Our survey and search teams need a flying-wing camera drone they can carry in a van and launch from a clearing. It goes off our catapult and comes home by parachute onto rough ground. The camera head has to look from the horizon to straight down, ahead and out to both sides, and keep circling without running into a stop. Teams swap the whole head, so allow for heads of up to 1.5 kg. If the main battery drops out in flight, it must still come down under its parachute.

Targets: span under 3.2 m, take-off mass 10.5 kg. Taken apart, every piece must lie flat in a 1.5 x 1.1 m load bay, and the wings must go on by hand, without tools. Cruise is about 70 km/h for two and a half hours, with 90 km/h available against a headwind. Our chargers are for 21.6 V lithium packs; give it 1,100 W of drive power for the climb. The catapult pulls forward with 1,750 N through a ring of 6 mm rod under the belly. The parachute opens with 600 N. The wing should take 5 g in gusts and pull-ups. It flies from -10 to +40 °C and in light rain.

We'll build 300 a year. We're a plastics and light-metal shop: we have no laminating room and nobody trained in lay-up, and for the big parts we can only make simple one-sided tools. Assembly is a few people at benches, so parts should locate each other without a lot of measuring.

---

The camera decides the layout. A turret under the belly would see all round, but it would sit where the aircraft lands. I put the head in the nose and turn the whole nose about the fore-and-aft axis, with a tilt axis inside it. A propeller in front would spoil that view, so it pushes from the tail.

The battery decides the body. Six cells in series and seven in parallel, of 5.7 Ah each, give 21.6 V and 40 Ah, 864 Wh, in a block 88 x 244 x 74 mm weighing 3.13 kg. The wing is only about 58 mm deep at the centre (9.2% of 634 mm), so the block needs a pod. From the front this holds the roll unit, the avionics, a bay with the battery under a deck and the parachute on top, then the motor controller and motor.

My mass tally is about 12.1 kg, or 12.5 kg with a full 1.5 kg head. That is over target, and I size everything for 12.5 kg, 123 N. A span of 2.82 m with chords from 634 to 312 mm gives 1.33 m². At 70 km/h this needs a lift coefficient of 123 / (1.33 x 232 Pa) = 0.40, well clear of the stall. The quarter point of the mean chord lies 742 mm behind the nose, and I aim for a centre of gravity near 716 mm. A heavy head moves it forward, which costs elevon trim, not stability.

**A wing without laminate**

With no lay-up, the skins are polycarbonate, vacuum-formed over one-sided tools and routed. Skins of 1 mm would weigh 2.66 m² x 1.2 kg = 3.2 kg. I use 0.5 mm, which halves that, and hold them about every 55 mm with full-depth foam stringers, die-cut from sheet. The webs, and all ribs but the printed ones at the tips, are laser-cut plywood, slotted together so that they locate each other. Spruce strips join the skins at the leading edge.

Polycarbonate moves more with heat than wood or carbon. The skins are therefore bonded on at 45 °C and stay taut below that. At -10 °C they carry roughly 65e-6 x 55 x 2,350 = 8 MPa, against a yield of about 60. A wing left in strong sun may pass 45 °C and go slack. At +40 °C it surely will, so the skins must be bonded on hotter, by as much as a trial in the sun has yet to show; each 10 °C adds 1.5 MPa in the cold. Beside the ribs, which hold the skin both ways, all this stress is 1 / (1 - 0.37) = 1.6 times as high, so bonded samples are to be checked there for crazing at -10 °C.

Near the pod, bending goes through carbon tube. Each side lifts 61 N per g, less 18 N of its own weight, at 0.55 m from the pod: 24 N m. The 23.9 x 20 mm sleeve has a section modulus of 683 mm³, so it sees 35 MPa per g, or 33 with the lighter survey head. At 5 g with a factor of 1.5 that is about 260 MPa, which the tube's maker must warrant. The sleeves plug into a bent 28 x 2 mm aluminium brace, which sees about 180 MPa in the same case, against a yield of 240. It is anodised to insulate it from the carbon.

A joint at the pod's side would carry all 24 N m. I split the wing 490 mm out, where about 10 N m per g is left, and the centre section stays on the pod. A 19.9 mm carbon joiner reaches 200 mm into each side. A rear pin in a slotted socket takes the twist. A spring plunger snaps into the pin's groove when the panel is home, and its knob stands proud until then. The servo lead plugs in by itself, in a floating connector.

At launch, 1,750 / 123 = 14 g bends each side aft with 18 x 14.2 x 0.55 = 141 N m at the pod, more than the lift's 120 at 5 g. The joiner takes the panel's share alone, as the pin's socket is slotted. Both are still to be worked out.

The fins hang down from the tips, because upright fins would need separate feet. The aircraft rests on them and on the launch hook.

For the elevons I take 90 km/h, full deflection and a hinge-moment coefficient of 0.3: 383 Pa x 0.043 m² x 0.094 m x 0.3 = 0.46 N m. A 1 N m servo on a 16 mm arm driving a 22 mm horn gives 1.38 N m at neutral, say 1.35 after friction. Its continuous rating comes to only 0.45 N m, so full deflection at that speed must stay brief.

**The turning nose**

Roll must be endless, so leads pass through a hollow shaft to a slip ring behind it. A direct-drive torque motor has no backlash. Its rated 0.25 N m holds a 1.5 kg head whose centre lies within 17 mm of the axis, so heads must be balanced. The two bearings stand 32 mm apart. At 5 g the head puts 74 N about 126 mm ahead of the front one, which loads the front bearing with some 365 N, against a radial rating of 2.9 kN. At launch the same bearing takes the head's thrust, 1.5 kg x 1,750 / 12.5 = 210 N. Housing and shaft are turned aluminium, because bearings need true seats, and so is the band that centres the housing.

Tilt runs from 5° above level to 92° down. The camera looks through a strip of glass dome centred on the tilt axis, so the lens meets the glass square at any angle. The nose shell narrows to a neck and can't come off a one-sided former in one piece. At 235 mm long it isn't one of the big parts, so it is blown in a two-part mould.

**Off the catapult, and down again**

The hook is 2.5 mm stainless plate with an 8 mm throat, open aft so that the ring slips off. Its worst section is 29 mm high, 32 mm behind the front bolt, which presses with 1,312 N down and 875 N aft: 1,312 x 32 / (2.5 x 29² / 6) + 875 / (2.5 x 29) = 132 MPa, against a yield of about 205. Two M4 bolts clamp it between 6 mm plywood keels, bonded along the lower shell and tenoned into frames at both ends. Each bolt takes about 1,580 N, or 33 MPa on the wood. That is the tighter spot.

A servo draws a bolt out of the parachute lid's catch, a spring lifts the front edge, and the airflow throws the lid back off its hinge. Holding the lid on the servo's own gears would load them all flight; the bolt takes that load in its guides. Two bridle legs loop round the brace beside the bay walls and the third goes through the rear frame, so the aircraft hangs level. Half of 600 N on a wall is 300 / (28 x 3) = 3.6 MPa, against 20 or more for plywood; the brace sees 300 x 11 / 992 = 3 MPa. With 5 m² of canopy it sinks at about 7 m/s, so a cushion under the belly hatch inflates first. Its inflated depth isn't in the model; it must take up 12.5 x 7² / 2 = 306 J before hook and fins strike. Keels on that hatch carry the landing past the battery into the frames.

The propeller's 195 mm radius reaches about 65 mm below the level of the hook and fin toes. The controller therefore parks it crosswise before the lid opens. A small backup cell stands behind the autopilot, latch, cushion and controller, so this should also work with the main battery gone. The autopilot opens the lid when the controller reports the propeller parked. Left at that, a dead controller would keep the parachute in, so the lid opens anyway 3 s after the parachute is called for, though lines may then catch a blade. That stays open until I add a brake that works without the controller. Propeller and rotor have an inertia of some 0.0007 kg m². From full speed, 785 rad/s, a quarter of the motor's 1.4 N m stops them in 0.0007 x 785 / 0.35 = 1.6 s, and the rest is for turning the blades level. At 70 km/h the aircraft flies 58 m in those 3 s.

**Drive, wiring and building**

The motor gives 1.4 N m at 7,500 rpm, 1,100 W, and is rated for it. One of the same width but 47 mm long is rated for 0.9 N m, about 710 W, and would reach 1,100 W only as a peak. Mine is therefore 71 mm long and weighs about 0.33 x 1.4 / 0.9 = 0.51 kg. With 254 mm of pitch the propeller advances 32 m/s, enough over the 25 m/s of the dash. Scoops under the wing roots cool controller and motor, and the air leaves through holes in the motor plate. The radios hang under a black-anodised aluminium tray, which is their heat sink, over their own hatch. The motor's supply runs down the left wall and signal leads mostly down the right.

The pod shells split at the widest line, so both release from simple tools. Small brackets with awkward shapes are printed in nylon; the nose's back plate and the sills of lid and belly hatch are injection-moulded in ABS. The plywood skeleton is slotted together and bonded into the lower shell, then the upper shell closes it. Inner wings, motor, avionics and nose follow. The battery goes in from below, behind two screws.

**Against the brief**

- Span: met, 2.82 m.
- Load bay: met. The pod with its centre wing is 1.30 x 0.98 m, a panel about 1.12 x 0.83 m.
- Wings on by hand: met. Changing the battery does need a key.
- Mass: missed, about 12.1 kg against 10.5. This is the price of formed plastic and plywood. I see no cheap way to lose 1.6 kg: will you accept 12.1 kg, 12.5 with the heaviest head, or should I take out battery, and flight time with it?
- 1.5 kg head: met for static roll torque and bearings, if balanced within 17 mm; a 2 g turn halves that. Trim with the heavy head is to be tested.
- Swapping heads: possible with a key, but slow. Three nose screws, the course camera's plug, six band screws and three more plugs free the head with its roll unit; a quick coupling isn't drawn. Is that enough for your teams?
- View: met, endless roll and -5° to 92° of tilt.
- Endurance: to be tested. 864 Wh over 2.5 h allows 345 W on average with no reserve, and the extra mass eats into it. Drag and the pack's capacity at -10 °C are still to be worked out.
- 70 and 90 km/h: to be tested.
- 21.6 V: met.
- 1,100 W: met, at the motor's rated 1.4 N m. It puts 0.2 kg more at the tail than the shorter motor would, and the centre of gravity some 8 mm further aft, at about 716 mm, so stability with a light head is to be tested. So are the motor's cooling, with 1,100 / 0.85 - 1,100 = 194 W of heat in the tail, and the heat in the 60 A arming plug, which at 85% motor efficiency carries 1,100 / (0.85 x 21.6) = 60 A all through the climb.
- Catapult: hook met; keels and glue to be pull-tested at 2,600 N; wing roots and joiners not shown at 14 g.
- Opening shock and landing: brace and walls hold on paper; the landing isn't shown without the cushion's depth; to be drop-tested.
- 5 g: the brace holds on paper, the tubes only with their maker's warranty; skins and glue lines to be load-tested.
- Battery failure: provided for, by the backup cell and the lid's limit of 3 s, but for the missing brake; to be tested in flight.
- Temperature and rain: missed in strong sun at +40 °C, where the skins go slack until the trial has shown how hot to bond them. The rest is to be tested. The band is sealed, and the lid except at its hinge, but the nose has only a labyrinth, and the scoops let in some spray, so the boards need a protective lacquer, which isn't specified yet.
- 300 a year: suits these processes; bench hours still to be timed.

The model that follows still has its skins bonded on at 45 °C. I won't release it without the hotter bonding, the launch sums, the propeller's brake and your answer on the mass.

design.py (build123d, millimetres) builds the pieces and their assembly, and ends with product, the parts list, where each made piece names the folder of its shop programs. Part 1 of 5:

FILE: design.py
"""Flying-wing camera drone with a pusher propeller, a rolling nose and a parachute.

x runs along the span toward the left tip, y aft from the nose, z up.
"""

import functools
import math

from build123d import *


# ---------------------------------------------------------------- Stock and clearances
GLUE = 0.15  # glue line between a shell and what is bonded in it
PARTING = 0.08  # each skin stops this short of its parting plane, for the glue
PLAY = 0.2  # of a tab in its slot
PLY, FRAME_T, LONGERON_T = 3, 4, 6  # plywood
SKIN = 0.5
SHELL = 1
FIT = SHELL + GLUE  # from the pod's outside to what is bonded in it
TAIL_EDGE = 0.25  # the skins are trimmed flat at the parting plane, to this thickness at the trailing edge
ROUTER_R = 2  # corners of routed openings
M2_CLEAR, M3_CLEAR, M4_CLEAR = 2.4, 3.4, 4.5
M3_INSERT, INSERT_LONG, CLINCH_HOLE = 4, 6, 4.2  # heat-set insert and clinch nut
SMALL_PILOT, LARGE_PILOT = 1.7, 2.3  # for tapping screws 2.2 and 2.9

# ---------------------------------------------------------------- Wing, in its own frame: X out, Y aft, Z up
APEX_Y, APEX_Z = 268, 63  # where the leading edges meet, from the nose and the pod's axis
INCIDENCE, DIHEDRAL, SWEEP = 6, 3.5, 29.4
ROOT_CHORD, TIP_CHORD = 634, 312
SEAM_X, TIP_X = 490, 1405  # panel joint and tip
SEAM_GAP = 0.3
UPPER = ((0, 0), (1, 1.45), (4, 2.95), (10, 4.4), (20, 5.45), (30, 5.7), (40, 5.3), (50, 4.4), (60, 3.3), (70, 2.34), (80, 1.56))  # per cent of chord
LOWER = ((0, 0), (1, 1.1), (4, 2.05), (10, 2.85), (20, 3.35), (30, 3.5), (40, 3.45), (50, 3.2), (60, 2.64), (70, 1.98))
FLARE_X, FLARE_RUN, FLARE = 130, 66, 12  # the leading edge runs forward into the pod
ROOT_FILLET = 11  # the upper skin rises onto the pod
STATIONS = [k / 24 for k in range(25)]  # square roots of the chord fractions that sections pass through

FRONT_SPAR, MAIN_SPAR, REAR_SPAR = 0.2, 0.38, 0.725  # chord fractions
CAP_W, CAP_T = 10, 1.5  # carbon spar caps
JOINER_Y, JOINER_Z = 430, 3  # cross spar, just ahead of the centre of gravity
JOINER_D, JOINER_BORE, JOINER_REACH = 19.9, 17, 200
JOINER_X = SEAM_X + JOINER_REACH
INNER_WEB, OUTER_WEB = (120, SEAM_X - 6), (SEAM_X + 6, TIP_X - 8)  # the outer webs and caps are tenoned into the tip rib
JOINER_WEB, MAIN_WEB = (OUTER_WEB[0], JOINER_X - 3.7), (JOINER_X + 3.7, OUTER_WEB[1])  # the main web stops on both faces of the joiner rib
SLEEVE_D, PANEL_SLEEVE_D, SLEEVE_BORE, SLEEVE_FROM = 23.9, 21.9, 20, 14  # the inner sleeve carries the root's moment, 33 MPa for each g
BRACE_D, BRACE_WALL, BRACE_REACH, BRACE_R = 28, 2, 72, 120  # anodised, which insulates it from the carbon
FRONT_TUBE_D, FRONT_TUBE_BORE, FRONT_TUBE_Z, FRONT_TUBE_LONG = 10, 8, 61, 284  # through the pod and two ribs on each side
JOINER_RIB_T, JOINER_RIB_GLUE, WEB_TAB = 6, 0.22, 16  # this rib keeps its full depth at the spar, whose webs are tenoned into it
PIN_Y, PIN_Z, PIN_D, PIN_LONG, PIN_PLAY, PIN_CONE = 600, 1.5, 8, 23, 0.06, (3, 6)  # rear pin; its cone lifts the lock's plunger
PIN_GROOVE_AT, PIN_GROOVE_D, PIN_GROOVE_W = 11, 3.5, 4.6  # square flanks, which the plunger can't climb
SOCKET_AF, SOCKET_SPIGOT, SOCKET_LONG, SOCKET_SLOT = 24, 13, 19, 9.6  # hexagon bar, slotted along the chord, so that the pin takes only the twist
LOCK_THREAD, LOCK_PITCH, LOCK_LONG, LOCK_PIN, LOCK_TRAVEL = 8, 1, 6, 4, 4  # index plunger M8x1; it snaps in only when the panel is home, and its knob stands proud until then
LOCK_AF, LOCK_HEX, LOCK_KNOB, LOCK_HOLE = 10, 6, (14, 9), 14
PLUG_Y, PLUG_Z, PLUG_W, PLUG_H, PLUG_LONG, PLUG_FLOAT = 540, 3, 20, 8, 14, 0.8  # wing connector; its plug floats in a bed of silicone
COMPASS, COMPASS_FLANGE, COMPASS_U, COMPASS_LEAD_XS = (16, 12, 20), (19, 15, 1.5), 0.15, (395, 415)  # in the left seam rib, 490 from the nearest magnet; its lead crosses a stringer and the front web
# Ribs: station, chord fraction at the tail, spars that cross, lightening holes
RIBS = {
    "pod": (90, 0.94, (), (0.25, 0.36, 0.46)),
    "root": (135, 0.94, (FRONT_SPAR, REAR_SPAR), (0.36, 0.46)),
    "inner": (290, 0.94, (FRONT_SPAR, REAR_SPAR), (0.135, 0.255, 0.36, 0.565, 0.67)),
    "seam": (SEAM_X - 1.55, 0.95, (), (0.08,)),
    "panel": (SEAM_X + 1.55, 0.95, (), (0.08, COMPASS_U)),
    "joiner": (JOINER_X, 0.93, (MAIN_SPAR, REAR_SPAR), (0.55,)),
    "elevon": (900, 0.95, (MAIN_SPAR, REAR_SPAR), (0.085, 0.205, 0.32, 0.435, 0.55)),
    "outer": (1135, 0.7, (MAIN_SPAR,), (0.085, 0.205, 0.32, 0.435, 0.55)),
    "end": (1372, 0.94, (MAIN_SPAR, REAR_SPAR), (0.1, 0.2, 0.29, 0.47, 0.55)),
}
RIB_RIM, RIB_HOLE = 8, 30  # wood over and under a lightening hole, and its largest size
# Stringers of full depth, which hold both skins about every 55 mm: chord fraction, first station (None: on the pod's wall), last station
STRINGERS = {
    "inner a": (0.08, None, 462), "inner b": (0.305, None, 440), "inner c": (0.41, None, 462), "inner d": (0.515, None, 462), "inner e": (0.62, 138, 462), "inner f": (0.84, None, 436),
    "outer a": (0.145, 520, 1369), "outer b": (0.265, 552, 1369), "outer c": (0.49, 530, 1369), "outer d": (0.605, 530, 1369), "outer e": (0.84, 520, 897),
}
STRINGER_T, STRINGER_LAP, SERVO_ARCH = 4, 6, (100, 14)
NOSE_STRIP, INNER_STRIP, OUTER_STRIP = 0.022, (132, SEAM_X - 3.3), (SEAM_X + 3.3, TIP_X - 29)  # both skins lap onto it, as far as this chord fraction

HINGE_LINE = 0.75  # chord fraction
CUTOUT = (903, 1369)
ELEVON_GAP, HINGE_GAP, ELEVON_BEVEL, ELEVON_TRAVEL = 4, 1.2, 30, 25
ELEVON = (CUTOUT[0] + ELEVON_GAP, CUTOUT[1] - ELEVON_GAP)
HINGE_XS = (945, 1105, 1325)
LEAF_W, LEAF_LONG, LEAF_T, KNUCKLE_D, LEAF_SCREWS = 16, 16, 1.5, 3, ((-4.5, 11.5), (4.5, 11.5))
HINGE_BLOCK, HINGE_BLOCK_R, LEAF_PILOT = (32, 21, 8.5), 3, 1.5  # hard point in the elevon's core, under each moving leaf
BOND = 0.1  # under the elevon's skins and the hinge leaves
CORE_TAIL, CORE_NOSE = 0.97, 2.2  # where the foam ends, and how far behind the hinge it begins
HORN_X, HORN_R, HORN_T, HORN_ROOT = 1020, 22, 3, (12, 38)
SERVO_L, SERVO_T, SERVO_H, SERVO_AXIS = 30, 10, 35, 8  # thin wing servo
SERVO_LUGS, SERVO_LUG_Z, SERVO_LUG_T = (-26, 12), -17, 2
ARM_R, ARM_Z, ARM_T = 16, 4, 2
SERVO_AHEAD, SERVO_UP = 58, 6.7  # of the hinge, and of the lower surface
BALL_D, BALL_W, LINK_LONG, ROD_LONG = 4.8, 5, 17, 40  # ball links and M2 rod
BAY_L, BAY_W, BAY_MIDDLE = 72, 50, (-19, -51)  # servo opening, from the horn
BAY_SCREWS, COVER_T, COVER_RIB = (63, 38), 1.5, (2.5, 4.5)
FRAME_FOOT, FOOT_LEAN = (40, 39.15, 6), 4  # the servo frame reaches back to the rear web

FIN_T, FIN_DEEP, FIN_SWEEP, FIN_TAIL, FIN_TOE = 3, 186, 105, 305, 1
FIN_SCREWS, FIN_WASHER = ((55, 11), (55, -5), (98, 12), (98, -6), (150, 9), (150, -5)), (9, 3.2, 0.8)  # two rows, as far apart as the tip's depth allows
TIP_WALL, TIP_CHEEK, TIP_FLANGE = 1.4, 2, 2.2
STUB_X, STUB_Z, STUB_D, STUB_LONG = 450, -3, 29, 105
FAIRING_D, FAIRING_AHEAD, FAIRING_BEHIND, FAIRING_BORE, FAIRING_WALL = 31, 150, 62, 24, 2
FAIRING_GLUE = 0.19  # under the lower skin
FAIRING_LIP = 111  # the upper lip ends blunt, this far ahead of the trailing edge
SMA_THREAD, SMA_HOLE, STUB_SPIGOT = 6.35, 6.5, 20  # SMA bulkhead jack, 1/4-36
JACK_WALL, JACK_HEX, JACK_TAIL = 2.5, (9.5, 2.4), 12.5  # its hexagon lies in a pocket of the cap
CAP_LONG = 17  # collar at the fairing's end
CAP_PILOT, CAP_TONGUE, CAP_SCREW = 3, (10, 14), 8  # two tongues key it in the fairing, and leave room for a spanner on the coax's plug
COAX_AHEAD, COAX_HOLE = 55, 10

# ---------------------------------------------------------------- Pod, about its axis
# Station, half width, height above the axis, depth below it.
POD_ROWS = ((249.2, 88, 88, 88), (330, 88, 94, 89), (450, 87, 98, 90), (600, 86, 98, 90), (760, 85, 95, 88), (910, 80, 87, 83), (1000, 73, 79, 74), (1080, 65, 70, 64), (1160, 56, 60, 54), (1220, 47, 50, 46), (1262, 39, 39, 39))
POD_FRONT, POD_TAIL = POD_ROWS[0][0], POD_ROWS[-1][0]
HOOK_FRAME_Y, MAIN_FRAME_Y, REAR_FRAME_Y, TAIL_FRAME_Y = 420, 608, 914, 1090
BAY_FRONT, BAY_REAR = MAIN_FRAME_Y + FRAME_T / 2, REAR_FRAME_Y - FRAME_T / 2
LONGERON_W, LONGERON_YS = 10, (264, 1246)
DECK_Z, DECK_TAB, DECK_TAB_X = 4.55, 20, 20
WALL_X, WALL_TAB, WALL_TAB_Z = 59.5, 16, 24  # sides of the parachute bay
TRAY_Z, TRAY_T, TRAY_W, TRAY_FRONT, TRAY_TAB = -8, 2, 120, 348, 40  # the avionics hang under it, with their sockets and screws toward the hatch
TRAY_WAIST, HOOK_WEB_Z = (104, 492), -56  # width and station
BEAM_LONG, BEAM, BEAM_SCREWS, BEAM_GAUGE = 165, (15, 10, 2), 52, 8  # two angles across the longerons carry the tray
BEAM_YS, BEAM_POST = (440, BAY_FRONT - FRAME_T - GLUE - BEAM_GAUGE), (5.4, 12)  # stations of the pressed-in standoffs, and their size under the head
FLOOR_Z, FLOOR_KEEL_X, FLOOR_KEEL_END, FLOOR_FORK = -78.5, 12, 820, 26  # floor in the belly hatch, 3 under the closed straps
SIDE_KEEL_X, SIDE_KEEL_TOP, SIDE_KEEL_SEAT, SIDE_KEEL_RAMP, SIDE_KEEL_BEVEL = 55, -32, -42, 20, 5  # two beams on that hatch carry the landing past the battery into the frames
CONTACT_LONG, CONTACT_HIGH, CONTACT_GAP, CONTACT_PITCH = 20, 5, 1.5, 5  # the cushion's contacts part when the hatch is lowered
LOOM_HOLE, LOOM_AT = 20, (61, -18)
LEAD_HOLE, BATTERY_LEAD_AT, LATCH_LEAD_AT = 14, (-34, 29), (14, 20)
WING_LEAD_Y, WING_LEAD_ANGLE, WING_LEAD_HOLE = 534, 27, 12
LID_HALF, LID_HINGE_Y, LID_KNUCKLE, LID_PIN_D, LID_PIN_LONG = 56, 923.5, 6, 3, 40
LID_NOTCH, LID_TRAVEL, HATCH_GAP, TETHER_D = 28, 90, 0.4, 1.5
HINGE_SCREWS = ((-12, 67), (12, 67))
SILL_T, SERVICE_SILL_T, SILL_LAP, SEAL_T, SEAL_FITTED = 2.1, 3, 6, 2, 1.5  # ledges under the hatches, and the lid's seal
BELLY_HALF, BELLY_YS, BELLY_SCREW_YS = 66, (586, 950), (599, 923)  # leaves 16 for the fingers on each side of the battery
BELLY_SILL_YS = (BAY_FRONT + 2, BAY_REAR - 2)
SERVICE_HALF, SERVICE_YS, SERVICE_SCREW_YS = 58, (428, 578), (435, 571)  # avionics hatch
LUG = (20, 13.8, 11)  # behind each hatch screw
CUSHION_YS, CUSHION_R, CUSHION_Z, CUSHION_RIM, CUSHION_LEAD_AT = (612, 820), 68, -38, -64, (650, -123)  # it lies on the belly hatch, under the centre of gravity
SCOOP_Y, SCOOP_ANGLE, SCOOP_R, SCOOP_HOLE, SCOOP_WALL, SCOOP_SPIGOT = 890, -16, 17, 25, 1.5, 3  # ram inlets under the wing's roots
BAY_INLET, BAY_OUTLET = (350, -50), (560, -20)  # station and angle: the avionics' air enters low on the left and leaves aft under the right wing
SCREEN_T = 0.5  # gauze in both breaks up spray, and keeps grit and insects from the boards
BATTERY, BATTERY_ROOM = (88, 244, 74), 6  # it lies forward in its bay, which puts the centre of gravity ahead of the neutral point
BATTERY_Y = BAY_FRONT + BATTERY_ROOM + BATTERY[1] / 2
BATTERY_END = BATTERY_Y + BATTERY[1] / 2 + BATTERY_ROOM
BACKUP, BACKUP_Z = (52, 16, 24), -60  # on the main frame, just behind the avionics hatch
STRAP_W, STRAP_T, STRAP_YS, STRAP_LAP = 20, 1.5, (672, 815), 60  # their ends lap under the battery
DOCK, DOCK_LEAD, DOCK_PLAY, DOCK_WALL = (100, 24, 46), (4.5, 16), 0.3, 2  # a guide at each end of the battery, with its funnel
BATTERY_SOCKET_AT, BATTERY_SOCKET, SOCKET_DEEP, SOCKET_ROOM = (-28, 646), (22, 11), 9, 0.8  # more room than the guides leave, so that it bears no load
PACK_HALF, PACK_YS, PILOT_CHUTE = 49, (714, 892), (56, 80, 72)  # packed parachute; its pilot chute's width, length and floor
RAMP_X, RAMP_YS, RAMP_TOP = 22, (835, 903), 75  # the pack slides out over two ramps
SLING_W, SLING_T, BRIDLE_D, BRIDLE_HOLES = 15, 1.5, 4, ((-12.5, 30), (12.5, 30))  # aramid
ESC, ESC_Z, ESC_SCREWS = (70, 34, 16), -32, 56
ARMING_AT, ARMING = (28, -72), (16, 8.5, 18)
HOOK_T, HOOK_Z, HOOK_BOLTS, HOOK_SLOT = 2.5, -74, (342, 402), (373, 413)
HOOK_BLADE = ((-40, 16), (8, 16), (8, -6), (2, -40), (-6, -41), (-6, -49), (8, -49), (8, -56), (-10, -56), (-22, -44), (-24, -20), (-28, -13), (-36, -11))  # from the rear bolt; the throat lies 9 to 17 below the folded cushion
KEEL_X, KEEL_TAB = (HOOK_T + LONGERON_T) / 2, 10  # the hook lies between two keels
KEEL_SLOT, KEEL_NOSE_Z, KEEL_NOSE_Y, KEEL_SOCKET_WALL = HOOK_T + 2 * (LONGERON_T + PLAY), -79, 253, 4  # their noses are tenoned into the front frame
PITOT_Y, PITOT_ANGLE, PITOT_D = 385, -12, 6

LATCH_SERVO_AT, LATCH_TURN = (22, BAY_FRONT + 9, 56), 45
BOLT_W, BOLT_T, BOLT_XS, CRANK_D = 10, 2, (-6, 42), 3
GUIDE_XS, GUIDE_T = (7.5, 37.5), 5
BRACKET_SCREWS = ((-16, 44), (43, 30))
KICKER_AT, KICKER_D, KICKER_WIRE, KICKER_FITTED, KICKER_FREE = (-16, BAY_FRONT + 26, 66), 8, 0.7, 24, 36

# Avionics, by their middles on the tray
AUTOPILOT_Y, AUTOPILOT, DAMPERS, DAMPER, AUTOPILOT_FOOT = 455, (46, 70, 16), (34, 36), 8, 2.5
RADIO_AT, RADIO, RADIO_SCREWS, RADIO_FOOT = (44, AUTOPILOT_Y), (30, 66, 13), 36, 6
GNSS_Y, GNSS_MAST, GNSS_LEAD_X, TRAY_BUSH = 372, 54, -18, 10
AIRSPEED_AT, AIRSPEED, AIRSPEED_SCREWS = (29, -65), (30, 16, 10), 22  # on the hook frame
AUTOPILOT_PLUGS, RADIO_PLUGS = [*((x, y) for x in (12, -12) for y in (-8, 8, 28)), (0, 18)], [(0, y) for y in (-8, 8, 28)]
POWER_Y, POWER_BOARD, POWER_SCREWS, BOARD_T, BOARD_SPACER = 543, (100, 100), (92, 92), 1.6, 10
POWER_PLUGS = {
    "battery": (24, 27), "motor": (-24, 27), "radio": (-40, -29), "arming": (-29, -29), "backup": (-17, -29), "gimbal": (27, -29), "video": (40, -29),
    "left elevon": (-34, -44), "latch": (-22, -44), "autopilot": (0, -44), "cushion": (22, -44), "right elevon": (34, -44),
}
XT60_PITCH, XT60_HIGH, SMALL_PLUG_HIGH = 7.2, 10, 6

# ---------------------------------------------------------------- Propeller drive
PLATE_D, PLATE_T, PLATE_PILOT, PLATE_PILOT_D, PLATE_PCD, PLATE_HOLE = 78, 4, 2, 54, 64, 14
MOTOR_D, MOTOR_BASE, MOTOR_BELL, MOTOR_PCD = 50, 9, 62, 30  # four M4 on 30; the long bell holds 1.4 N m all through the climb
VENT_D, VENT_PCD = 10, 36
OUTLET_D, OUTLET_PCD, OUTLET_STEP, OUTLET_W = 8, 63, 18, 28  # the cooling air leaves round the motor, through ring and plate
TAIL_RING = 13
PROP_Y, PROP_D, PROP_PITCH, PROP_HUB_D, PROP_HUB, PROP_SHAFT = 1277, 390, 254, 28, 12, 8
BLADE = ((10, 16, 9), (25, 24, 8), (42, 35, 6.5), (62, 39, 5.5), (90, 33, 4.4), (125, 26, 3.4), (160, 21, 2.5), (188, 17, 1.8), (PROP_D / 2, 12, 1.2))  # radius, chord, thickness
DRIVER_D, DRIVER_T, DRIVE_PIN, DRIVE_PIN_PCD = 20, 8, (2, 8), 14  # two pins clock the propeller to the motor's index

# ---------------------------------------------------------------- Nose and roll unit
NOSE_LONG, NOSE_HALF, NOSE_TOP, NOSE_WALL = 235, 90, 90, 1.5
NOSE_BROW_R, NOSE_SIDE_R, NOSE_FULL = 34, 40, (3.5, 2.9)
NOSE_NECK, NOSE_NECK_R = (184, 232), 87  # the shoulder runs out into a round neck, which seats on the back plate
TILT_Y, TILT_Z, TILT_RANGE = 64, -24, (-5, 92)  # the chin is round about this axis
WINDOW_HALF, WINDOW_TOP, WINDOW_BAR, WINDOW_END = 37, 48, (4.5, 7), 98
PANE_T, PANE_R, GLASS_Y, BEZEL_WALL, BEZEL_SEAT = 2, 61, 4.5, 1.5, 4  # one pane under the bar, part of a sphere about the tilt axis; the front of the flat glass over it
COURSE_CAMERA, COURSE_Z = 19, 26
BAND_Y, BAND_W, BAND_D, BAND_RIM, BAND_WEB = 236, 12, 176, 2.5, 2.5
BAND_PCD, BAND_PILOT_D, BAND_PILOT, DOWEL_D = 152, 140, 3, 3  # six M3 and a dowel
GASKET_T, GASKET_STOP_D = 1.5, 6.4  # squeezed by a fifth, when the band seats on the bosses round its screws
BACK_Y, BACK_T, BACK_R, BACK_RIM = 226, 2, NOSE_NECK_R - NOSE_WALL - PLAY, 16
BACK_HUB_D, BACK_HUB, DRIVER_HOLE, BACK_PAD, BACK_DRAFT = 96, 3.5, 8, (4.3, 12), 0.6
NOSE_SCREW_Y, NOSE_SCREW_ANGLES, NOSE_INSERT_LONG = 231, (-120, 0, 120), 4  # their heads are white
ROLL_Y = 240.5  # front face of the roll housing, from which the sizes below count
FRONT_BEARING, REAR_BEARING, TILT_BEARING = (30, 42, 7), (20, 32, 7), (12, 21, 5)  # 6806, 6804, 6801
SEAT_PLAY = 0.025  # all bearing rings are set with retaining compound
HOUSING_PILOT_D, HOUSING_FLANGE_D, HOUSING_D, HOUSING_FLANGE, HOUSING_LONG, HOUSING_PCD = 48, 70, 54, 6, 31.5, 62
STATOR_D, STATOR_BORE, STATOR_AT, STACK, END_WINDING = 50, 35, 14.5, 8, 4
ROTOR_D, ROTOR_BORE, ROTOR_LONG = 33.8, 26, 12
CAP_FLANGE, CAP_SPIGOT, CAP_HUB_D, REAR_BEARING_AT, CAP_LEAD_R, BUSH_D = 3, 2.5, 37, 32, 22, 4
SHAFT_PILOT_D, SHAFT_FLANGE_D, SHAFT_FLANGE, SHAFT_PCD, SHAFT_BORE, SHAFT_END = 20, 48, 6, 38, 14, 44
CIRCLIP_GROOVE, MAGNET_AT, MAGNET = (19, 1.3), 41, (20, 34, 3)  # DIN 471 20
ANGLE_CHIP_R = 16  # the roll encoder's chip lies over the magnet ring's face, inside its rim
GIMBAL_SPACER, GIMBAL_BOARD_D = 12, 72
GIMBAL_PLUGS = {"supply": (0, 30), "slip ring": (0, 19), "motor": (0, -30), "control": (-30, 0), "video": (30, 0)}
SLIP_D, SLIP_LONG, SLIP_FLANGE_D, SLIP_PCD, SLIP_ROTOR_D, SLIP_SEAT = 12.5, 20, 24, 18, 6, 12
YOKE_T, YOKE_HALF, YOKE_FOOT, YOKE_EYE, YOKE_BEND = 2.5, 48, 26, 22, 3
CRADLE_T, CRADLE_HALF, CRADLE_LONG, CRADLE_BEND = 2, 28, 44, 2
TILT_MOTOR_D, TILT_BASE, TILT_PCD, TRUNNION_PCD = 40, 7, 20, 24
TRUNNION_D, TRUNNION_FLANGE, TRUNNION_BORE, EYE_PCD, EYE_D, EYE_FLANGE = 31, 4, 8, 33, 41, 5
STOP_R, STOP_D = 27, 6
CAMERA, CAMERA_FRONT, LENS_D, LENS_LONG, CAMERA_SCREWS = (50, 76, 60), 28, 44, 14, (32, 30)
CAMERA_PLUG_XS, CAMERA_PLUG = (-14, 14), (12, 5, 6)  # on its back
ENCODER_AHEAD, ENCODER_Z, ENCODER, ENCODER_SCREWS = 35, 30, (56, 34, 12), 44  # video encoder, in thermal paste on the bearing arm, its heat sink, and over the axis against the camera's weight
CAMERA_LOOP_Z = 50  # top of the loops in the camera's leads
NOSE_BOARD_Z, NOSE_BOARD, NOSE_BOARD_SCREWS, NOSE_BOARD_BOSS = -48, (74, 38), (65, 29), 7  # it reads the tilt encoder and the camera's inertial sensor
NOSE_PLUGS = {"video": (-19, 14), "slip ring": (0, 14), "inertial sensor": (19, 14), "tilt motor": (31, 0), "tilt encoder": (19, -14)}


# ================================================================ Lines of the aircraft
def smooth(rows, x):
    """The values of a table at x, on a fair curve through its rows."""
    k = max(0, min(len(rows) - 2, sum(r[0] <= x for r in rows) - 1))
    step = rows[k + 1][0] - rows[k][0]
    t = (x - rows[k][0]) / step

    def slope(j, i):
        a, b, c = rows[max(j - 1, 0)], rows[j], rows[min(j + 1, len(rows) - 1)]
        if a is b or b is c:
            return (c[i] - a[i]) / (c[0] - a[0])
        return ((b[i] - a[i]) / (b[0] - a[0]) * (c[0] - b[0]) + (c[i] - b[i]) / (c[0] - b[0]) * (b[0] - a[0])) / (c[0] - a[0])

    return [(1 + 2 * t) * (1 - t) ** 2 * rows[k][i] + t * t * (3 - 2 * t) * rows[k + 1][i] + step * t * (1 - t) * ((1 - t) * slope(k, i) - t * slope(k + 1, i)) for i in range(1, len(rows[0]))]


def sin(degrees):
    return math.sin(math.radians(degrees))


def cos(degrees):
    return math.cos(math.radians(degrees))


def tan(degrees):
    return math.tan(math.radians(degrees))


def steps(first, last, count):
    return [first + (last - first) * k / count for k in range(count + 1)]


def spot(place, x=0, y=0, z=0):
    """A point of a placed frame."""
    return (place * Pos(x, y, z)).position


def way(place, x=0, y=0, z=1):
    """A direction of a placed frame."""
    return spot(place, x, y, z) - place.position


def pod_row(y, depth=0):
    return [size - depth for size in smooth(POD_ROWS, y)]


def pod_height(x, y, up=1, depth=0):
    half, top, bottom = pod_row(y, depth)
    return (top if up > 0 else -bottom) * math.sqrt(1 - (x / half) ** 2)


def pod_distance(point):
    """How far a point lies outside the pod."""
    half, top, bottom = pod_row(point.Y)
    high = top if point.Z > 0 else bottom
    size = math.hypot(point.X / half, point.Z / high)
    return (size - 1) * size / math.hypot(point.X / half**2, point.Z / high**2)


def pod_wall(y, angle):
    """A frame on the pod's left side, its z square to the surface."""
    half, top, bottom = pod_row(y)
    high = top if angle > 0 else bottom
    return Plane((half * cos(angle), y, high * sin(angle)), (0, 1, 0), (cos(angle) / half, 0, sin(angle) / high)).location


def pod_face(y, angle):
    """The same frame, its x along the surface where the pod tapers."""
    here, run = pod_wall(y, angle), pod_wall(y + 1, angle).position - pod_wall(y - 1, angle).position
    return Plane(here.position, run, run.cross(way(here, 0, 1, 0))).location


def half_ellipse(a, b, rise):
    return Edge.make_bezier(a, a + rise * 2, b + rise * 2, b, weights=[1, 1 / 3, 1 / 3, 1])


def pod_arch(y, up, depth):
    half, top, bottom = pod_row(y, depth)
    return half_ellipse(Vector(half, y, up * GLUE), Vector(-half, y, up * GLUE), Vector(0, 0, up * ((top if up > 0 else bottom) - GLUE)))


def closed(a, b):
    """The outline between two curves that run side by side."""
    return Wire([a, Edge.make_line(a @ 1, b @ 1), b, Edge.make_line(b @ 0, a @ 0)])


@functools.cache
def pod_half(up, wall):
    return Solid.make_loft([closed(pod_arch(y, up, 0), pod_arch(y, up, wall)) for y in steps(POD_FRONT, POD_TAIL, 30)])


def pod_layer(up, front, rear, outer, inner):
    """What lies between two depths under the pod's surface."""
    return Solid.make_loft([closed(pod_arch(y, up, outer), pod_arch(y, up, inner)) for y in steps(front, rear, 12)])


def pod_outline(y, depth, over=0):
    """A section of the pod, as a face in x and height; the smallest one within `over` of y."""
    half, top, bottom = map(min, pod_row(y - over, depth), pod_row(y + over, depth))
    a, b = Vector(half, 0), Vector(-half, 0)
    return Face(Wire([half_ellipse(a, b, Vector(0, top)), half_ellipse(b, a, Vector(0, -bottom))]))


def pod_plug(front, rear, depth):
    return Solid.make_loft([(Plane.XZ.offset(-y) * pod_outline(y, depth)).outer_wire() for y in steps(front, rear, 2)])


WING_IN_POD = Pos(0, APEX_Y, APEX_Z) * Rot(-INCIDENCE, 0, 0) * Rot(0, -DIHEDRAL, 0)


def chord(x):
    return ROOT_CHORD + (TIP_CHORD - ROOT_CHORD) * x / TIP_X


def chord_y(x, u):
    return x * tan(SWEEP) + u * chord(x)


def ordinate(u, up):
    """Height of the section over its chord; it runs straight from the last but one row to the trailing edge."""
    rows = UPPER if up > 0 else LOWER
    start, high = rows[-2]
    if u * 100 >= start:
        return high * (1 - u) / (100 - start)
    return smooth([(math.sqrt(at / 100), z) for at, z in rows], math.sqrt(u))[0] / 100


def surface(x, u, up):
    flare = FLARE * (max(0, FLARE_X - x) / FLARE_RUN) ** 2 * (1 - u) ** 8
    return Vector(x, chord_y(x, u) - flare, up * (PARTING + TAIL_EDGE * (1 - max(0, 1 - u / 0.3) ** 2) + chord(x) * ordinate(u, up)))


def below(shape, x, u, up, depth):
    """The point of the section at x that lies `depth` under a surface."""
    here = shape(x, u, up)
    out = (shape(x + 0.01, u, up) - here).cross(shape(x, u + 1e-9 + u * 1e-5, up) - here).normalized() * up
    if u == 0:
        out = Vector(out.X, out.Y, 0).normalized()
    return here - Vector(0, out.Y, out.Z) * (depth / (out.Y**2 + out.Z**2))


def skin(x, u, up, depth=0):
    return below(surface, x, u, up, depth)


@functools.cache
def root_x(u, up, lift):
    """The station at which a line of the wing, lifted by the fillet, comes to rest on the pod."""
    inside, outside = 10, FLARE_X
    for _ in range(45):
        x = (inside + outside) / 2
        if pod_distance(spot(WING_IN_POD, *(surface(x, u, up) + Vector(0, 0, lift)))) < (SKIN + BOND if up > 0 else GLUE + 0.25):
            inside = x
        else:
            outside = x
    return x


def fillet_height(u, up):
    return 4 * ROOT_FILLET * u * (1 - u) * (up > 0)


def blended(x, u, up):
    """The inner wing's surface, with its fillet onto the pod."""
    high = fillet_height(u, up)
    root = root_x(u, up, high)
    run = 14 + 3.2 * (root_x(u, up, 0) - root)
    return surface(x, u, up) + Vector(0, 0, high * max(0, 1 - (x - root) / run) ** 3)


@functools.cache
def inner_face(up, depth):
    def section(share):
        roots = [root_x(t * t, up, fillet_height(t * t, up)) for t in STATIONS]
        points = [below(blended, root + (SEAM_X - SEAM_GAP - root) * share, t * t, up, depth) for t, root in zip(STATIONS, roots)]
        return Wire([Edge.make_spline(points, parameters=STATIONS)])

    return Shell.make_loft([section(s * s) for s in steps(0, 1, 18)]).face()


def aerofoil(x, up, depth, end=1):
    return Edge.make_spline([skin(x, t * t * end, up, depth) for t in STATIONS], parameters=STATIONS)


def rib_outline(x, depth, end, shape=surface):
    """The section at x, as a face in Y and Z."""
    points = [below(shape, x, t * t * end, up, depth) for up, ts in ((1, STATIONS[:0:-1]), (-1, STATIONS[1:])) for t in ts]
    flat = [Vector(p.Y, p.Z) for p in points]
    flat.insert(len(flat) // 2, Vector(skin(x, 0, 1, depth).Y, 0))
    return Face(Wire([Edge.make_spline(flat, parameters=list(range(len(flat)))), Edge.make_line(flat[-1], flat[0])]))


def across(x):
    """The plane of a rib."""
    return Plane((x, 0, 0), (0, 1, 0), (1, 0, 0))


def spar_sweep(u):
    return math.degrees(math.atan(chord_y(1, u) - chord_y(0, u)))


def spar_z(x, u, up, width):
    """The height at which a flat strip along a spar meets its skin."""
    aside = width / 2 / cos(spar_sweep(u)) / chord(x)
    return up * min(abs(skin(x, u + k * aside, up, SKIN + BOND * 1.5).Z) for k in (-1, 1))


def web_z(x, u, up):
    return spar_z(x, u, up, PLY) if u == REAR_SPAR else spar_z(x, u, up, CAP_W) - up * (CAP_T + BOND)


def web_middle(x, u):
    return (web_z(x, u, 1) + web_z(x, u, -1)) / 2


def web_place(u, xs):
    angle = spar_sweep(u)
    return Plane((xs[0], chord_y(xs[0], u), 0), (cos(angle), sin(angle), 0), (sin(angle), -cos(angle), 0)).location


def cap_place(u, xs, up):
    a, b = (Vector(x, chord_y(x, u), spar_z(x, u, up, CAP_W) - up * CAP_T / 2) for x in xs)
    return Plane(a, b - a, (b - a).cross(Vector(0, 0, 1).cross(b - a))).location


def hinge_point(x):
    return skin(x, HINGE_LINE, 1, SKIN + BOND + KNUCKLE_D / 2)


def tail_plane(up, depth=0):
    """The flat rear part of a skin: origin at the horn, x along the hinge, y aft, z up."""
    a, b, c = skin(ELEVON[0], 0.8, up, depth), skin(ELEVON[1], 0.8, up, depth), skin(ELEVON[0], 0.95, up, depth)
    normal = (b - a).cross(c - a).normalized()
    origin, along = hinge_point(HORN_X), hinge_point(ELEVON[1]) - hinge_point(ELEVON[0])
    return Plane(origin - normal * (origin - a).dot(normal), along - normal * along.dot(normal), normal)


def on_plane(plane, x, y):
    """The plane's own coordinates of its point over (x, y) of the wing."""
    normal = plane.z_dir
    point = plane.to_local_coords(Vector(x, y, plane.origin.Z - (normal.X * (x - plane.origin.X) + normal.Y * (y - plane.origin.Y)) / normal.Z))
    return point.X, point.Y


def behind_hinge(x, distance):
    return hinge_point(x).Y + distance / cos(spar_sweep(HINGE_LINE))


# Frames in the wing.
BAY = tail_plane(-1)
CORE = tail_plane(-1, SKIN + BOND)
CORE_TOP = tail_plane(1, SKIN + BOND)
HINGE = Plane(hinge_point(HORN_X), CORE_TOP.x_dir, CORE_TOP.z_dir).location
LINKAGE = Plane(HINGE.position, CORE_TOP.x_dir, BAY.z_dir - CORE_TOP.x_dir * BAY.z_dir.dot(CORE_TOP.x_dir)).location
SERVO_Z = SERVO_UP - BAY.to_local_coords(HINGE.position).Z
SERVO_AT = LINKAGE * Plane((HORN_T / 2 - ARM_Z - ARM_T, -SERVO_AHEAD, SERVO_Z), (0, -1, 0), (1, 0, 0)).location
ARM_BALL, HORN_BALL = Vector((HORN_T + BALL_W) / 2, -SERVO_AHEAD, SERVO_Z - ARM_R), Vector((HORN_T + BALL_W) / 2, 0, -HORN_R)
FIN_AT = Pos(TIP_X + TIP_FLANGE, chord_y(TIP_X, 0), 0) * Rot(0, DIHEDRAL + FIN_TOE, 0) * across(FIN_T / 2).location
FIN_FOOT = ((FIN_SWEEP, -FIN_DEEP), (FIN_TAIL, -FIN_DEEP + (FIN_TAIL - FIN_SWEEP) * tan(INCIDENCE)))
STUB_AT = Plane((STUB_X, chord_y(STUB_X, 1), STUB_Z), (1, 0, 0), (0, 1, 0)).location

# The aircraft rests level, on its launch hook and the toes of its fins.
TOE = min((spot(WING_IN_POD * FIN_AT, *FIN_FOOT[0], side * FIN_T / 2) for side in (1, -1)), key=lambda point: point.Z)
HOOK_TIP = Vector(0, HOOK_BOLTS[1], HOOK_Z) + Vector(0, *min(HOOK_BLADE, key=lambda corner: corner[::-1]))
REST = Rot(math.degrees(math.atan((HOOK_TIP.Z - TOE.Z) / (TOE.Y - HOOK_TIP.Y))), 0, 0)
POD = Pos(0, 0, -spot(REST, *TOE).Z) * REST
FRONT_TUBE_Y = HOOK_FRAME_Y - PLY / 2 - BOND - FRONT_TUBE_D / 2
WING = POD * WING_IN_POD
SLEEVE_IN_POD = WING_IN_POD * Pos(0, JOINER_Y, JOINER_Z) * across(0).location
LID_HINGE_Z = pod_row(LID_HINGE_Y)[1] - LID_KNUCKLE / 2
DECK_TOP, DECK_UNDER, TRAY_TOP, TRAY_UNDER = DECK_Z + PLY / 2, DECK_Z - PLY / 2, TRAY_Z + TRAY_T / 2, TRAY_Z - TRAY_T / 2
BOLT_Y = LATCH_SERVO_AT[1] + ARM_R * (1 + cos(LATCH_TURN / 2)) / 2
BOLT_Z = LATCH_SERVO_AT[2] + ARM_Z + ARM_T + 0.3 + BOLT_T / 2
CRANK_X = LATCH_SERVO_AT[0] - ARM_R * sin(LATCH_TURN / 2)


def aft(y, x=0, z=0):
    """A frame in the pod whose z points aft."""
    return Plane((x, y, z), (1, 0, 0), (0, 1, 0)).location


def ahead(y, x=0, z=0):
    """A frame in the pod whose z points forward and whose y points up."""
    return Plane((x, y, z), (1, 0, 0), (0, -1, 0)).location


def mirrored(place, flip):
    """The same place on the right side, for a piece that is symmetric along its own axis `flip`."""
    origin, x, z = (Vector(-v.X, v.Y, v.Z) for v in (place.position, way(place, 1, 0, 0), way(place)))
    return Plane(origin, -x if flip == "x" else x, -z if flip == "z" else z).location


def ring(diameter, count, start=0):
    return [(diameter / 2 * cos(start + 360 * k / count), diameter / 2 * sin(start + 360 * k / count)) for k in range(count)]


def grid(wide, long, x=0, y=0):
    return [(x + i * wide / 2, y + j * long / 2) for i in (-1, 1) for j in (-1, 1)]


def turned(*corners):
    """The half section of a round piece from its corners (diameter, z), or (diameter, z, chamfer)."""
    points = [Vector(c[0] / 2, c[1]) for c in corners]
    outline = []
    for k, (point, corner) in enumerate(zip(points, corners)):
        beside = (points[k - 1], points[(k + 1) % len(points)])
        outline += [point + (other - point).normalized() * corner[2] for other in beside] if len(corner) > 2 else [point]
    return Plane.XZ * Face(Wire.make_polygon(outline))


def drill(place, diameter, depth):
    """A round hole in the piece being built, from a frame's origin down its z."""
    with Locations(place):
        Cylinder(diameter / 2, depth, align=HANGING, mode=Mode.SUBTRACT)


def post(place, diameter, high):
    """A round boss on the piece being built, from a frame's origin up its z."""
    with Locations(place):
        Cylinder(diameter / 2, high, align=STANDING)


def block(xs, ys, zs, mode=Mode.ADD):
    with Locations([(sum(xs) / 2, sum(ys) / 2, sum(zs) / 2)]):
        Box(*(abs(b - a) for a, b in (xs, ys, zs)), mode=mode)


def window(xs, ys, radius=0, mode=Mode.SUBTRACT):
    """A rectangle in the sketch being drawn."""
    with Locations([(sum(xs) / 2, sum(ys) / 2)]):
        size = abs(xs[1] - xs[0]), abs(ys[1] - ys[0])
        RectangleRounded(*size, radius, mode=mode) if radius else Rectangle(*size, mode=mode)


def holes(points, diameter):
    with Locations(points):
        Circle(diameter / 2, mode=Mode.SUBTRACT)


def about(middle, size):
    return middle - size / 2, middle + size / 2


def polygon(points, mode=Mode.ADD):
    """A straight-sided face in the sketch being drawn."""
    area = sum(a[0] * b[1] - a[1] * b[0] for a, b in zip(points, points[1:] + points[:1]))
    Polygon(*(points if area > 0 else points[::-1]), align=None, mode=mode)


STANDING, HANGING = (Align.CENTER, Align.CENTER, Align.MIN), (Align.CENTER, Align.CENTER, Align.MAX)


# ================================================================ Wing skins
def bay_opening(grow=0):
    with BuildSketch() as opening:
        window(about(BAY_MIDDLE[0], BAY_L + 2 * grow), about(BAY_MIDDLE[1], BAY_W + 2 * grow), 5 + grow, Mode.ADD)
    return opening.sketch


def elevon_cutout():
    with BuildSketch() as cutout:
        polygon([(x, behind_hinge(x, far)) for x, far in ((CUTOUT[0], -HINGE_GAP), (CUTOUT[1], -HINGE_GAP), (CUTOUT[1], 130), (CUTOUT[0], 130))])
        fillet(cutout.vertices(), ROUTER_R)
    return cutout.sketch


SKIN_HOLES = (((SEAM_X - PIN_GROOVE_AT, PIN_Y), LOCK_HOLE), ((STUB_X, chord_y(STUB_X, 1) - COAX_AHEAD), COAX_HOLE))  # panel lock and antenna lead


def past_parting(up):
    """What a skin loses at its trailing edge, which leaves a flat land for the glue."""
    with BuildPart() as past:
        with BuildSketch(Plane.XY.offset(up * PARTING)):
            polygon([(x, chord_y(x, u)) for x, u in ((0, 0.9), (TIP_X + 10, 0.9), (TIP_X + 10, 1.1), (0, 1.1))])
        extrude(amount=-up * 2)
    return past.part


@functools.cache
def inner_skin(up):
    outside, inside = inner_face(up, 0), inner_face(up, SKIN)
    rims = [Face.make_surface_from_curves(a, b) for a, b in zip(outside.edges(), inside.edges())]
    with BuildPart() as sheet:
        add(Solid(Shell([outside, inside, *rims])).fix())
        add(past_parting(up), mode=Mode.SUBTRACT)
        if up < 0:
            for at, diameter in SKIN_HOLES:
                drill(Pos(*at), diameter, 40)
    return sheet.part


@functools.cache
def outer_skin(up):
    with BuildPart() as sheet:
        add(Solid.make_loft([closed(aerofoil(x, up, 0), aerofoil(x, up, SKIN)) for x in (SEAM_X + SEAM_GAP, TIP_X)], ruled=True))
        add(past_parting(up), mode=Mode.SUBTRACT)
        extrude(elevon_cutout(), 50, both=True, mode=Mode.SUBTRACT)
        if up < 0:
            extrude(BAY * bay_opening(), 3, both=True, mode=Mode.SUBTRACT)
    return sheet.part


def other_hand(part):
    return mirror(part, Plane.YZ)


def make_left_inner_upper_skin():
    return inner_skin(1)


def make_right_inner_upper_skin():
    return other_hand(inner_skin(1))


def make_left_inner_lower_skin():
    return inner_skin(-1)


def make_right_inner_lower_skin():
    return other_hand(inner_skin(-1))


def make_left_outer_upper_skin():
    return outer_skin(1)


def make_right_outer_upper_skin():
    return other_hand(outer_skin(1))


def make_left_outer_lower_skin():
    return outer_skin(-1)


def make_right_outer_lower_skin():
    return other_hand(outer_skin(-1))


# ================================================================ Wing structure
def crossing(u, width, plate=PLY):
    """The width of slot that a strip needs where it crosses a plywood plate at the sweep of spar u."""
    return width / cos(spar_sweep(u)) + plate * tan(spar_sweep(u)) + PLAY


def rib_thickness(name):
    return JOINER_RIB_T if name == "joiner" else PLY


def stringer_lap(x, u):
    """The height at which a stringer and a rib meet in their halving."""
    return min(skin(x, u, -1, SKIN).Z + STRINGER_LAP, 0)


def stringer_crosses(name, x):
    _, first, last = STRINGERS[name]
    return (first or 0) < x < last


def rib_hole(name, u, aside=0):
    """The middle of a lightening hole."""
    x = RIBS[name][0]
    return x, chord_y(x, u) + aside, (skin(x, u, 1).Z + skin(x, u, -1).Z) / 2


COMPASS_YZ = rib_hole("panel", COMPASS_U)[1:]  # its flange stands in that hole of the panel's rib


def rib(name):
    x, end, spars, lightening = RIBS[name]
    thick = rib_thickness(name)
    with BuildPart() as plate:
        with BuildSketch():
            if name == "pod":
                add(rib_outline(x + thick / 2, SKIN + JOINER_RIB_GLUE, end, blended))
            else:
                add(rib_outline(x + thick / 2, SKIN + (GLUE if thick == PLY else JOINER_RIB_GLUE), end))
            if name not in ("pod", "seam", "panel"):
                window((0, chord_y(x + thick / 2, NOSE_STRIP) + BOND), (-50, 50))
            for u in spars:
                y = chord_y(x, u)
                if (name, u) != ("joiner", MAIN_SPAR):
                    window(about(y, crossing(u, PLY, thick)), (-50, web_middle(x, u) + BOND / 2))
                if u != REAR_SPAR:
                    for up in (1, -1):
                        window(about(y, crossing(u, CAP_W, thick)), (web_z(x, u, up), up * 50))
            for stringer_name, (u, _, _) in STRINGERS.items():
                if stringer_crosses(stringer_name, x):
                    window(about(chord_y(x, u), crossing(u, STRINGER_T, thick)), (-50, stringer_lap(x, u) + BOND / 2))
            for u in lightening:
                top, bottom = (skin(x, u, up).Z for up in (1, -1))
                holes([(chord_y(x, u), (top + bottom) / 2)], min(round(top - bottom - 2 * RIB_RIM), RIB_HOLE))
            if x <= JOINER_X:
                holes([(JOINER_Y, JOINER_Z)], (SLEEVE_D if x < SEAM_X else PANEL_SLEEVE_D) + PLAY)
            if name in ("seam", "panel"):
                holes([(PIN_Y, PIN_Z)], (SOCKET_SPIGOT if name == "seam" else PIN_D) + PLAY)
                room = PLAY if name == "seam" else 2 * PLUG_FLOAT
                window(about(PLUG_Y, PLUG_W + room), about(PLUG_Z, PLUG_H + room))
            if name == "seam":
                window(*(about(middle, size + PLAY) for middle, size in zip(COMPASS_YZ, COMPASS)))
            if name in ("panel", "joiner"):
                window(about(chord_y(x, MAIN_SPAR), crossing(MAIN_SPAR, PLY, thick)), about(web_middle(x, MAIN_SPAR), WEB_TAB + PLAY))
            if name in ("pod", "root"):
                tube_middle = spot(WING_IN_POD.inverse(), x, FRONT_TUBE_Y, FRONT_TUBE_Z)
                rise = (FRONT_TUBE_LONG / 2 - x) * tan(DIHEDRAL)  # of the rib over the level tube, as the wing slides on
                with Locations((tube_middle.Y, tube_middle.Z - rise / 2)):
                    SlotCenterToCenter(rise, FRONT_TUBE_D + 2 * PLAY, rotation=90 + INCIDENCE, mode=Mode.SUBTRACT)
        extrude(amount=thick / 2, both=True)
    return plate.part


def make_pod_rib():
    return rib("pod")


def make_root_rib():
    return rib("root")


def make_inner_rib():
    return rib("inner")


def make_seam_rib():
    return rib("seam")


def make_panel_rib():
    return rib("panel")


def make_joiner_rib():
    return rib("joiner")


def make_elevon_rib():
    return rib("elevon")


def make_outer_rib():
    return rib("outer")


def make_end_rib():
    return rib("end")

def web(u, xs):
    def along(x):
        return (x - xs[0]) / cos(spar_sweep(u))

    ribs = {x: rib_thickness(name) for name, (x, _, spars, _) in RIBS.items() if u in spars and xs[0] < x < xs[1]}
    with BuildPart() as plate:
        with BuildSketch():
            polygon([(along(x), web_z(x, u, up)) for x, up in ((xs[0], -1), (xs[1], -1), (xs[1], 1), (xs[0], 1))])
            for x, thick in ribs.items():
                window(about(along(x), crossing(u, thick)), (web_middle(x, u) - BOND / 2, 50))
            if xs == JOINER_WEB:
                window((along(SEAM_X + 1), 1), about(web_middle(RIBS["panel"][0], u), WEB_TAB), mode=Mode.ADD)
                window((along(xs[1] - 1), along(JOINER_X - BOND)), about(web_middle(JOINER_X, u), WEB_TAB), mode=Mode.ADD)
            if xs == MAIN_WEB:
                window((along(JOINER_X + BOND), 1), about(web_middle(JOINER_X, u), WEB_TAB), mode=Mode.ADD)
            if u != REAR_SPAR:
                for x in range(round(xs[0]) + 45, round(xs[1]) - 30, 50):
                    if all(abs(x - rib_x) > 22 for rib_x in ribs):
                        holes([(along(x), web_middle(x, u))], round((web_z(x, u, 1) - web_z(x, u, -1)) / 2))
            elif xs == INNER_WEB:
                holes([(along(STUB_X), web_middle(STUB_X, u))], COAX_HOLE)
            else:
                for x in HINGE_XS:  # beds of the hinge leaves
                    beside = x + (HINGE_LINE - u) * chord(x) * sin(spar_sweep(u)) * cos(spar_sweep(u))
                    window(about(along(beside), LEAF_W + 2), (web_z(beside, u, 1) - LEAF_T - 0.05, 50))
        extrude(amount=PLY / 2, both=True)
    return plate.part


def make_inner_front_web():
    return web(FRONT_SPAR, INNER_WEB)


def make_inner_rear_web():
    return web(REAR_SPAR, INNER_WEB)


def make_joiner_web():
    return web(MAIN_SPAR, JOINER_WEB)


def make_main_web():
    return web(MAIN_SPAR, MAIN_WEB)


def make_outer_rear_web():
    return web(REAR_SPAR, OUTER_WEB)


def stringer_place(name):
    return web_place(STRINGERS[name][0], (0,))


def inside_skin(point, up):
    """The height of the glue line under the skin, over a point of the wing's plan."""
    u = (point.Y - chord_y(point.X, 0)) / chord(point.X)
    for _ in range(4):
        there = below(blended if point.X < FLARE_X else surface, point.X, u, up, SKIN + GLUE)
        u += (point.Y - there.Y) / chord(point.X)
    return there.Z


def stringer(name):
    """x along it from the aircraft's middle, y up."""
    (u, first, last), place, faces = STRINGERS[name], stringer_place(name), about(0, STRINGER_T)
    sweep_angle = spar_sweep(u)

    def along(x):
        return x / cos(sweep_angle)

    def edge(at, up):
        return at, up * min(up * inside_skin(spot(place, at, 0, face), up) for face in faces)

    def on_pod(z):
        inside, outside = 20, FLARE_X
        for _ in range(20):
            at = (inside + outside) / 2
            inside, outside = (at, outside) if min(pod_distance(spot(WING_IN_POD * place, at, z, face)) for face in faces) < GLUE else (inside, at)
        return outside, z

    with BuildPart() as plate:
        with BuildSketch():
            with BuildLine():
                tip = [edge(along(last), up) for up in (1, -1)]
                if first:
                    Polyline(edge(along(first), 1), *tip, edge(along(first), -1), close=True)
                else:
                    wall = [edge(on_pod(edge(along(RIBS["pod"][0]), -1)[1])[0], -1)]
                    while (point := on_pod(wall[-1][1] + 2))[1] < edge(point[0], 1)[1] - PLY:
                        wall.append(point)
                    top, bottom = ([edge(at, up) for at in steps(start[0], along(FLARE_X + 5), 10)] for up, start in ((1, wall[-1]), (-1, wall[0])))
                    for curve in (wall, top, bottom):
                        Spline(curve)
                    Polyline(top[-1], *tip, bottom[-1])
                    Line(wall[-1], top[0])
            make_face()
            for rib_name, (x, *_) in RIBS.items():
                if stringer_crosses(name, x):
                    window(about(along(x), crossing(u, rib_thickness(rib_name), STRINGER_T)), (stringer_lap(x, u) - BOND / 2, 60))
            sleeve_x = (JOINER_Y - chord_y(0, u)) / tan(sweep_angle)
            if stringer_crosses(name, sleeve_x) and sleeve_x < JOINER_X:
                high = (SLEEVE_D if sleeve_x < SEAM_X else PANEL_SLEEVE_D) + 1
                with Locations((along(sleeve_x), JOINER_Z)):
                    SlotOverall(high / sin(sweep_angle) + STRINGER_T / tan(sweep_angle), high, mode=Mode.SUBTRACT)
            if stringer_crosses(name, STUB_X) and MAIN_SPAR < u < REAR_SPAR:
                holes([(along(STUB_X), PLUG_Z)], COAX_HOLE + 4)
            if name == "inner b":
                holes([(along(COMPASS_LEAD_XS[0]), COMPASS_YZ[1])], COAX_HOLE)
            if name == "outer d":
                servo = spot(BAY.location, *BAY_MIDDLE, SERVO_ARCH[1])
                window(about(along(servo.X), SERVO_ARCH[0]), (-50, servo.Z), 4)
        extrude(amount=STRINGER_T / 2, both=True)
    return plate.part


def make_inner_stringer_a():
    return stringer("inner a")


def make_inner_stringer_b():
    return stringer("inner b")


def make_inner_stringer_c():
    return stringer("inner c")


def make_inner_stringer_d():
    return stringer("inner d")


def make_inner_stringer_e():
    return stringer("inner e")


def make_inner_stringer_f():
    return stringer("inner f")


def make_outer_stringer_a():
    return stringer("outer a")


def make_outer_stringer_b():
    return stringer("outer b")


def make_outer_stringer_c():
    return stringer("outer c")


def make_outer_stringer_d():
    return stringer("outer d")


def make_outer_stringer_e():
    return stringer("outer e")


def strip_place(xs):
    """On the back of a nose strip: x along it, z forward."""
    return web_place(NOSE_STRIP, xs)


def strip_length(xs):
    return int((xs[1] - xs[0]) / cos(spar_sweep(NOSE_STRIP)) - 6)


def strip_stations(xs):
    """The two sections between which a strip is ruled."""
    return xs[0] - 2, xs[1] + 10


@functools.cache
def nose_strip(xs):
    sections = [(across(x) * rib_outline(x, SKIN + GLUE, 2 * NOSE_STRIP)).outer_wire() for x in strip_stations(xs)]
    with BuildPart() as strip:
        add(strip_place(xs).inverse() * Solid.make_loft(sections, ruled=True))
        block((0, strip_length(xs)), (-20, 20), (0, 20), Mode.INTERSECT)
    return strip.part


def make_left_inner_nose_strip():
    return nose_strip(INNER_STRIP)


def make_right_inner_nose_strip():
    return other_hand(nose_strip(INNER_STRIP))


def make_left_outer_nose_strip():
    return nose_strip(OUTER_STRIP)


def make_right_outer_nose_strip():
    return other_hand(nose_strip(OUTER_STRIP))


def cap_length(u, xs):
    return int((xs[1] - xs[0]) / cos(spar_sweep(u)))


def spar_cap(u, xs):
    with BuildPart() as strip:
        block((0, cap_length(u, xs)), about(0, CAP_W), about(0, CAP_T))
    return strip.part


def tube(outside, bore, long, lead=0):
    with BuildPart() as piece:
        revolve(turned((bore, 0), *([(outside, 0, lead), (outside, long, lead)] if lead else [(outside, 0), (outside, long)]), (bore, long)))
    return piece.part


INNER_SLEEVE, OUTER_SLEEVE = SEAM_X - SLEEVE_FROM - 0.1, JOINER_REACH + 3


def make_dihedral_brace():
    """About the middle of its bend; its legs rise toward +x and -x."""
    with BuildPart() as brace:
        with BuildLine(Plane.XZ) as path:
            FilletPolyline(*[(side * BRACE_REACH * cos(DIHEDRAL), abs(side) * BRACE_REACH * sin(DIHEDRAL)) for side in (-1, 0, 1)], radius=BRACE_R)
        with BuildSketch(Plane(path.line @ 0, z_dir=path.line % 0)):
            Circle(BRACE_D / 2)
            Circle(BRACE_D / 2 - BRACE_WALL, mode=Mode.SUBTRACT)
        sweep(path=path.line)
    return brace.part


def make_rear_pin():
    """z = 0 at the panel joint; the flange lies behind the panel's rib."""
    seat, d = -PLY - 0.05, PIN_D - PIN_PLAY
    near, far = about(PIN_GROOVE_AT, PIN_GROOVE_W)
    with BuildPart() as pin:
        revolve(turned((0, seat - 2.5), (18, seat - 2.5, 0.4), (18, seat), (d, seat), (d, near), (PIN_GROOVE_D, near), (PIN_GROOVE_D, far), (d, far), (d, PIN_LONG - PIN_CONE[1]), (PIN_CONE[0], PIN_LONG), (0, PIN_LONG)))
    return pin.part


LOCK_SEAT = aft(SOCKET_AF / 2, 0, PIN_GROOVE_AT)


def make_pin_socket():
    """The lock seats on the flat that looks along y."""
    shoulder = PLY + 0.05
    with BuildPart() as socket:
        with BuildSketch(Plane.XY.offset(shoulder)):
            RegularPolygon(SOCKET_AF / 2, 6, major_radius=False)
            holes([(0, 0)], PIN_D)
        extrude(amount=SOCKET_LONG - shoulder)
        revolve(turned((PIN_D, 0.2, 0.6), (SOCKET_SPIGOT, 0.2, 0.3), (SOCKET_SPIGOT, shoulder), (PIN_D, shoulder)))
        with BuildSketch():
            SlotOverall(SOCKET_SLOT, PIN_D)
        extrude(amount=SOCKET_LONG, mode=Mode.SUBTRACT)
        drill(LOCK_SEAT, LOCK_THREAD, SOCKET_AF / 2)
    return socket.part


def make_lock_body():
    """Its hexagon seats on z = 0."""
    with BuildPart() as body:
        with BuildSketch():
            RegularPolygon(LOCK_AF / 2, 6, major_radius=False)
        extrude(amount=LOCK_HEX)
        revolve(turned((0, -LOCK_LONG), (LOCK_THREAD, -LOCK_LONG, 0.6), (LOCK_THREAD, 0), (0, 0)))
        drill(Pos(0, 0, LOCK_HEX), LOCK_PIN + 0.06, LOCK_HEX + LOCK_LONG)
    return body.part


def make_lock_plunger():
    """With its pin out; its spring is inside the body."""
    tip, (knob, high) = -LOCK_LONG - LOCK_TRAVEL, LOCK_KNOB
    with BuildPart() as plunger:
        revolve(turned((0, tip), (LOCK_PIN, tip, 0.3), (LOCK_PIN, LOCK_HEX), (knob - 5, LOCK_HEX), (knob - 5, LOCK_HEX + high / 3), (knob, LOCK_HEX + high * 2 / 3), (knob, LOCK_HEX + high, 1), (0, LOCK_HEX + high)))
    return plunger.part


def make_compass():
    """The flange lies on z = 0."""
    with BuildPart() as case:
        block(about(0, COMPASS[0]), about(0, COMPASS[1]), (-COMPASS[2], 0))
        with BuildSketch():
            RectangleRounded(*COMPASS_FLANGE[:2], 2)
        extrude(amount=COMPASS_FLANGE[2])
    return case.part


def wing_connector(male):
    """z = 0 at the panel joint; the flange lies behind the rib."""
    with BuildPart() as body:
        block(about(0, PLUG_W), about(0, PLUG_H), (0.05, PLUG_LONG))
        block(about(0, PLUG_W + 8), about(0, PLUG_H + 4), (PLY + 0.1, PLY + 1.6))
        for x in steps(-6.5, 6.5, 5):
            if male:
                post(Pos(x, 0, -4), 1.2, 5)
                with Locations((x, 0, -4)):
                    Cone(0.2, 0.6, 1, align=HANGING)
            else:
                drill(Pos(x, 0, 6), 1.25, 6)
                with Locations((x, 0, 0)):
                    Cone(1.25, 0.6, 1.2, align=STANDING, mode=Mode.SUBTRACT)
    return body.part
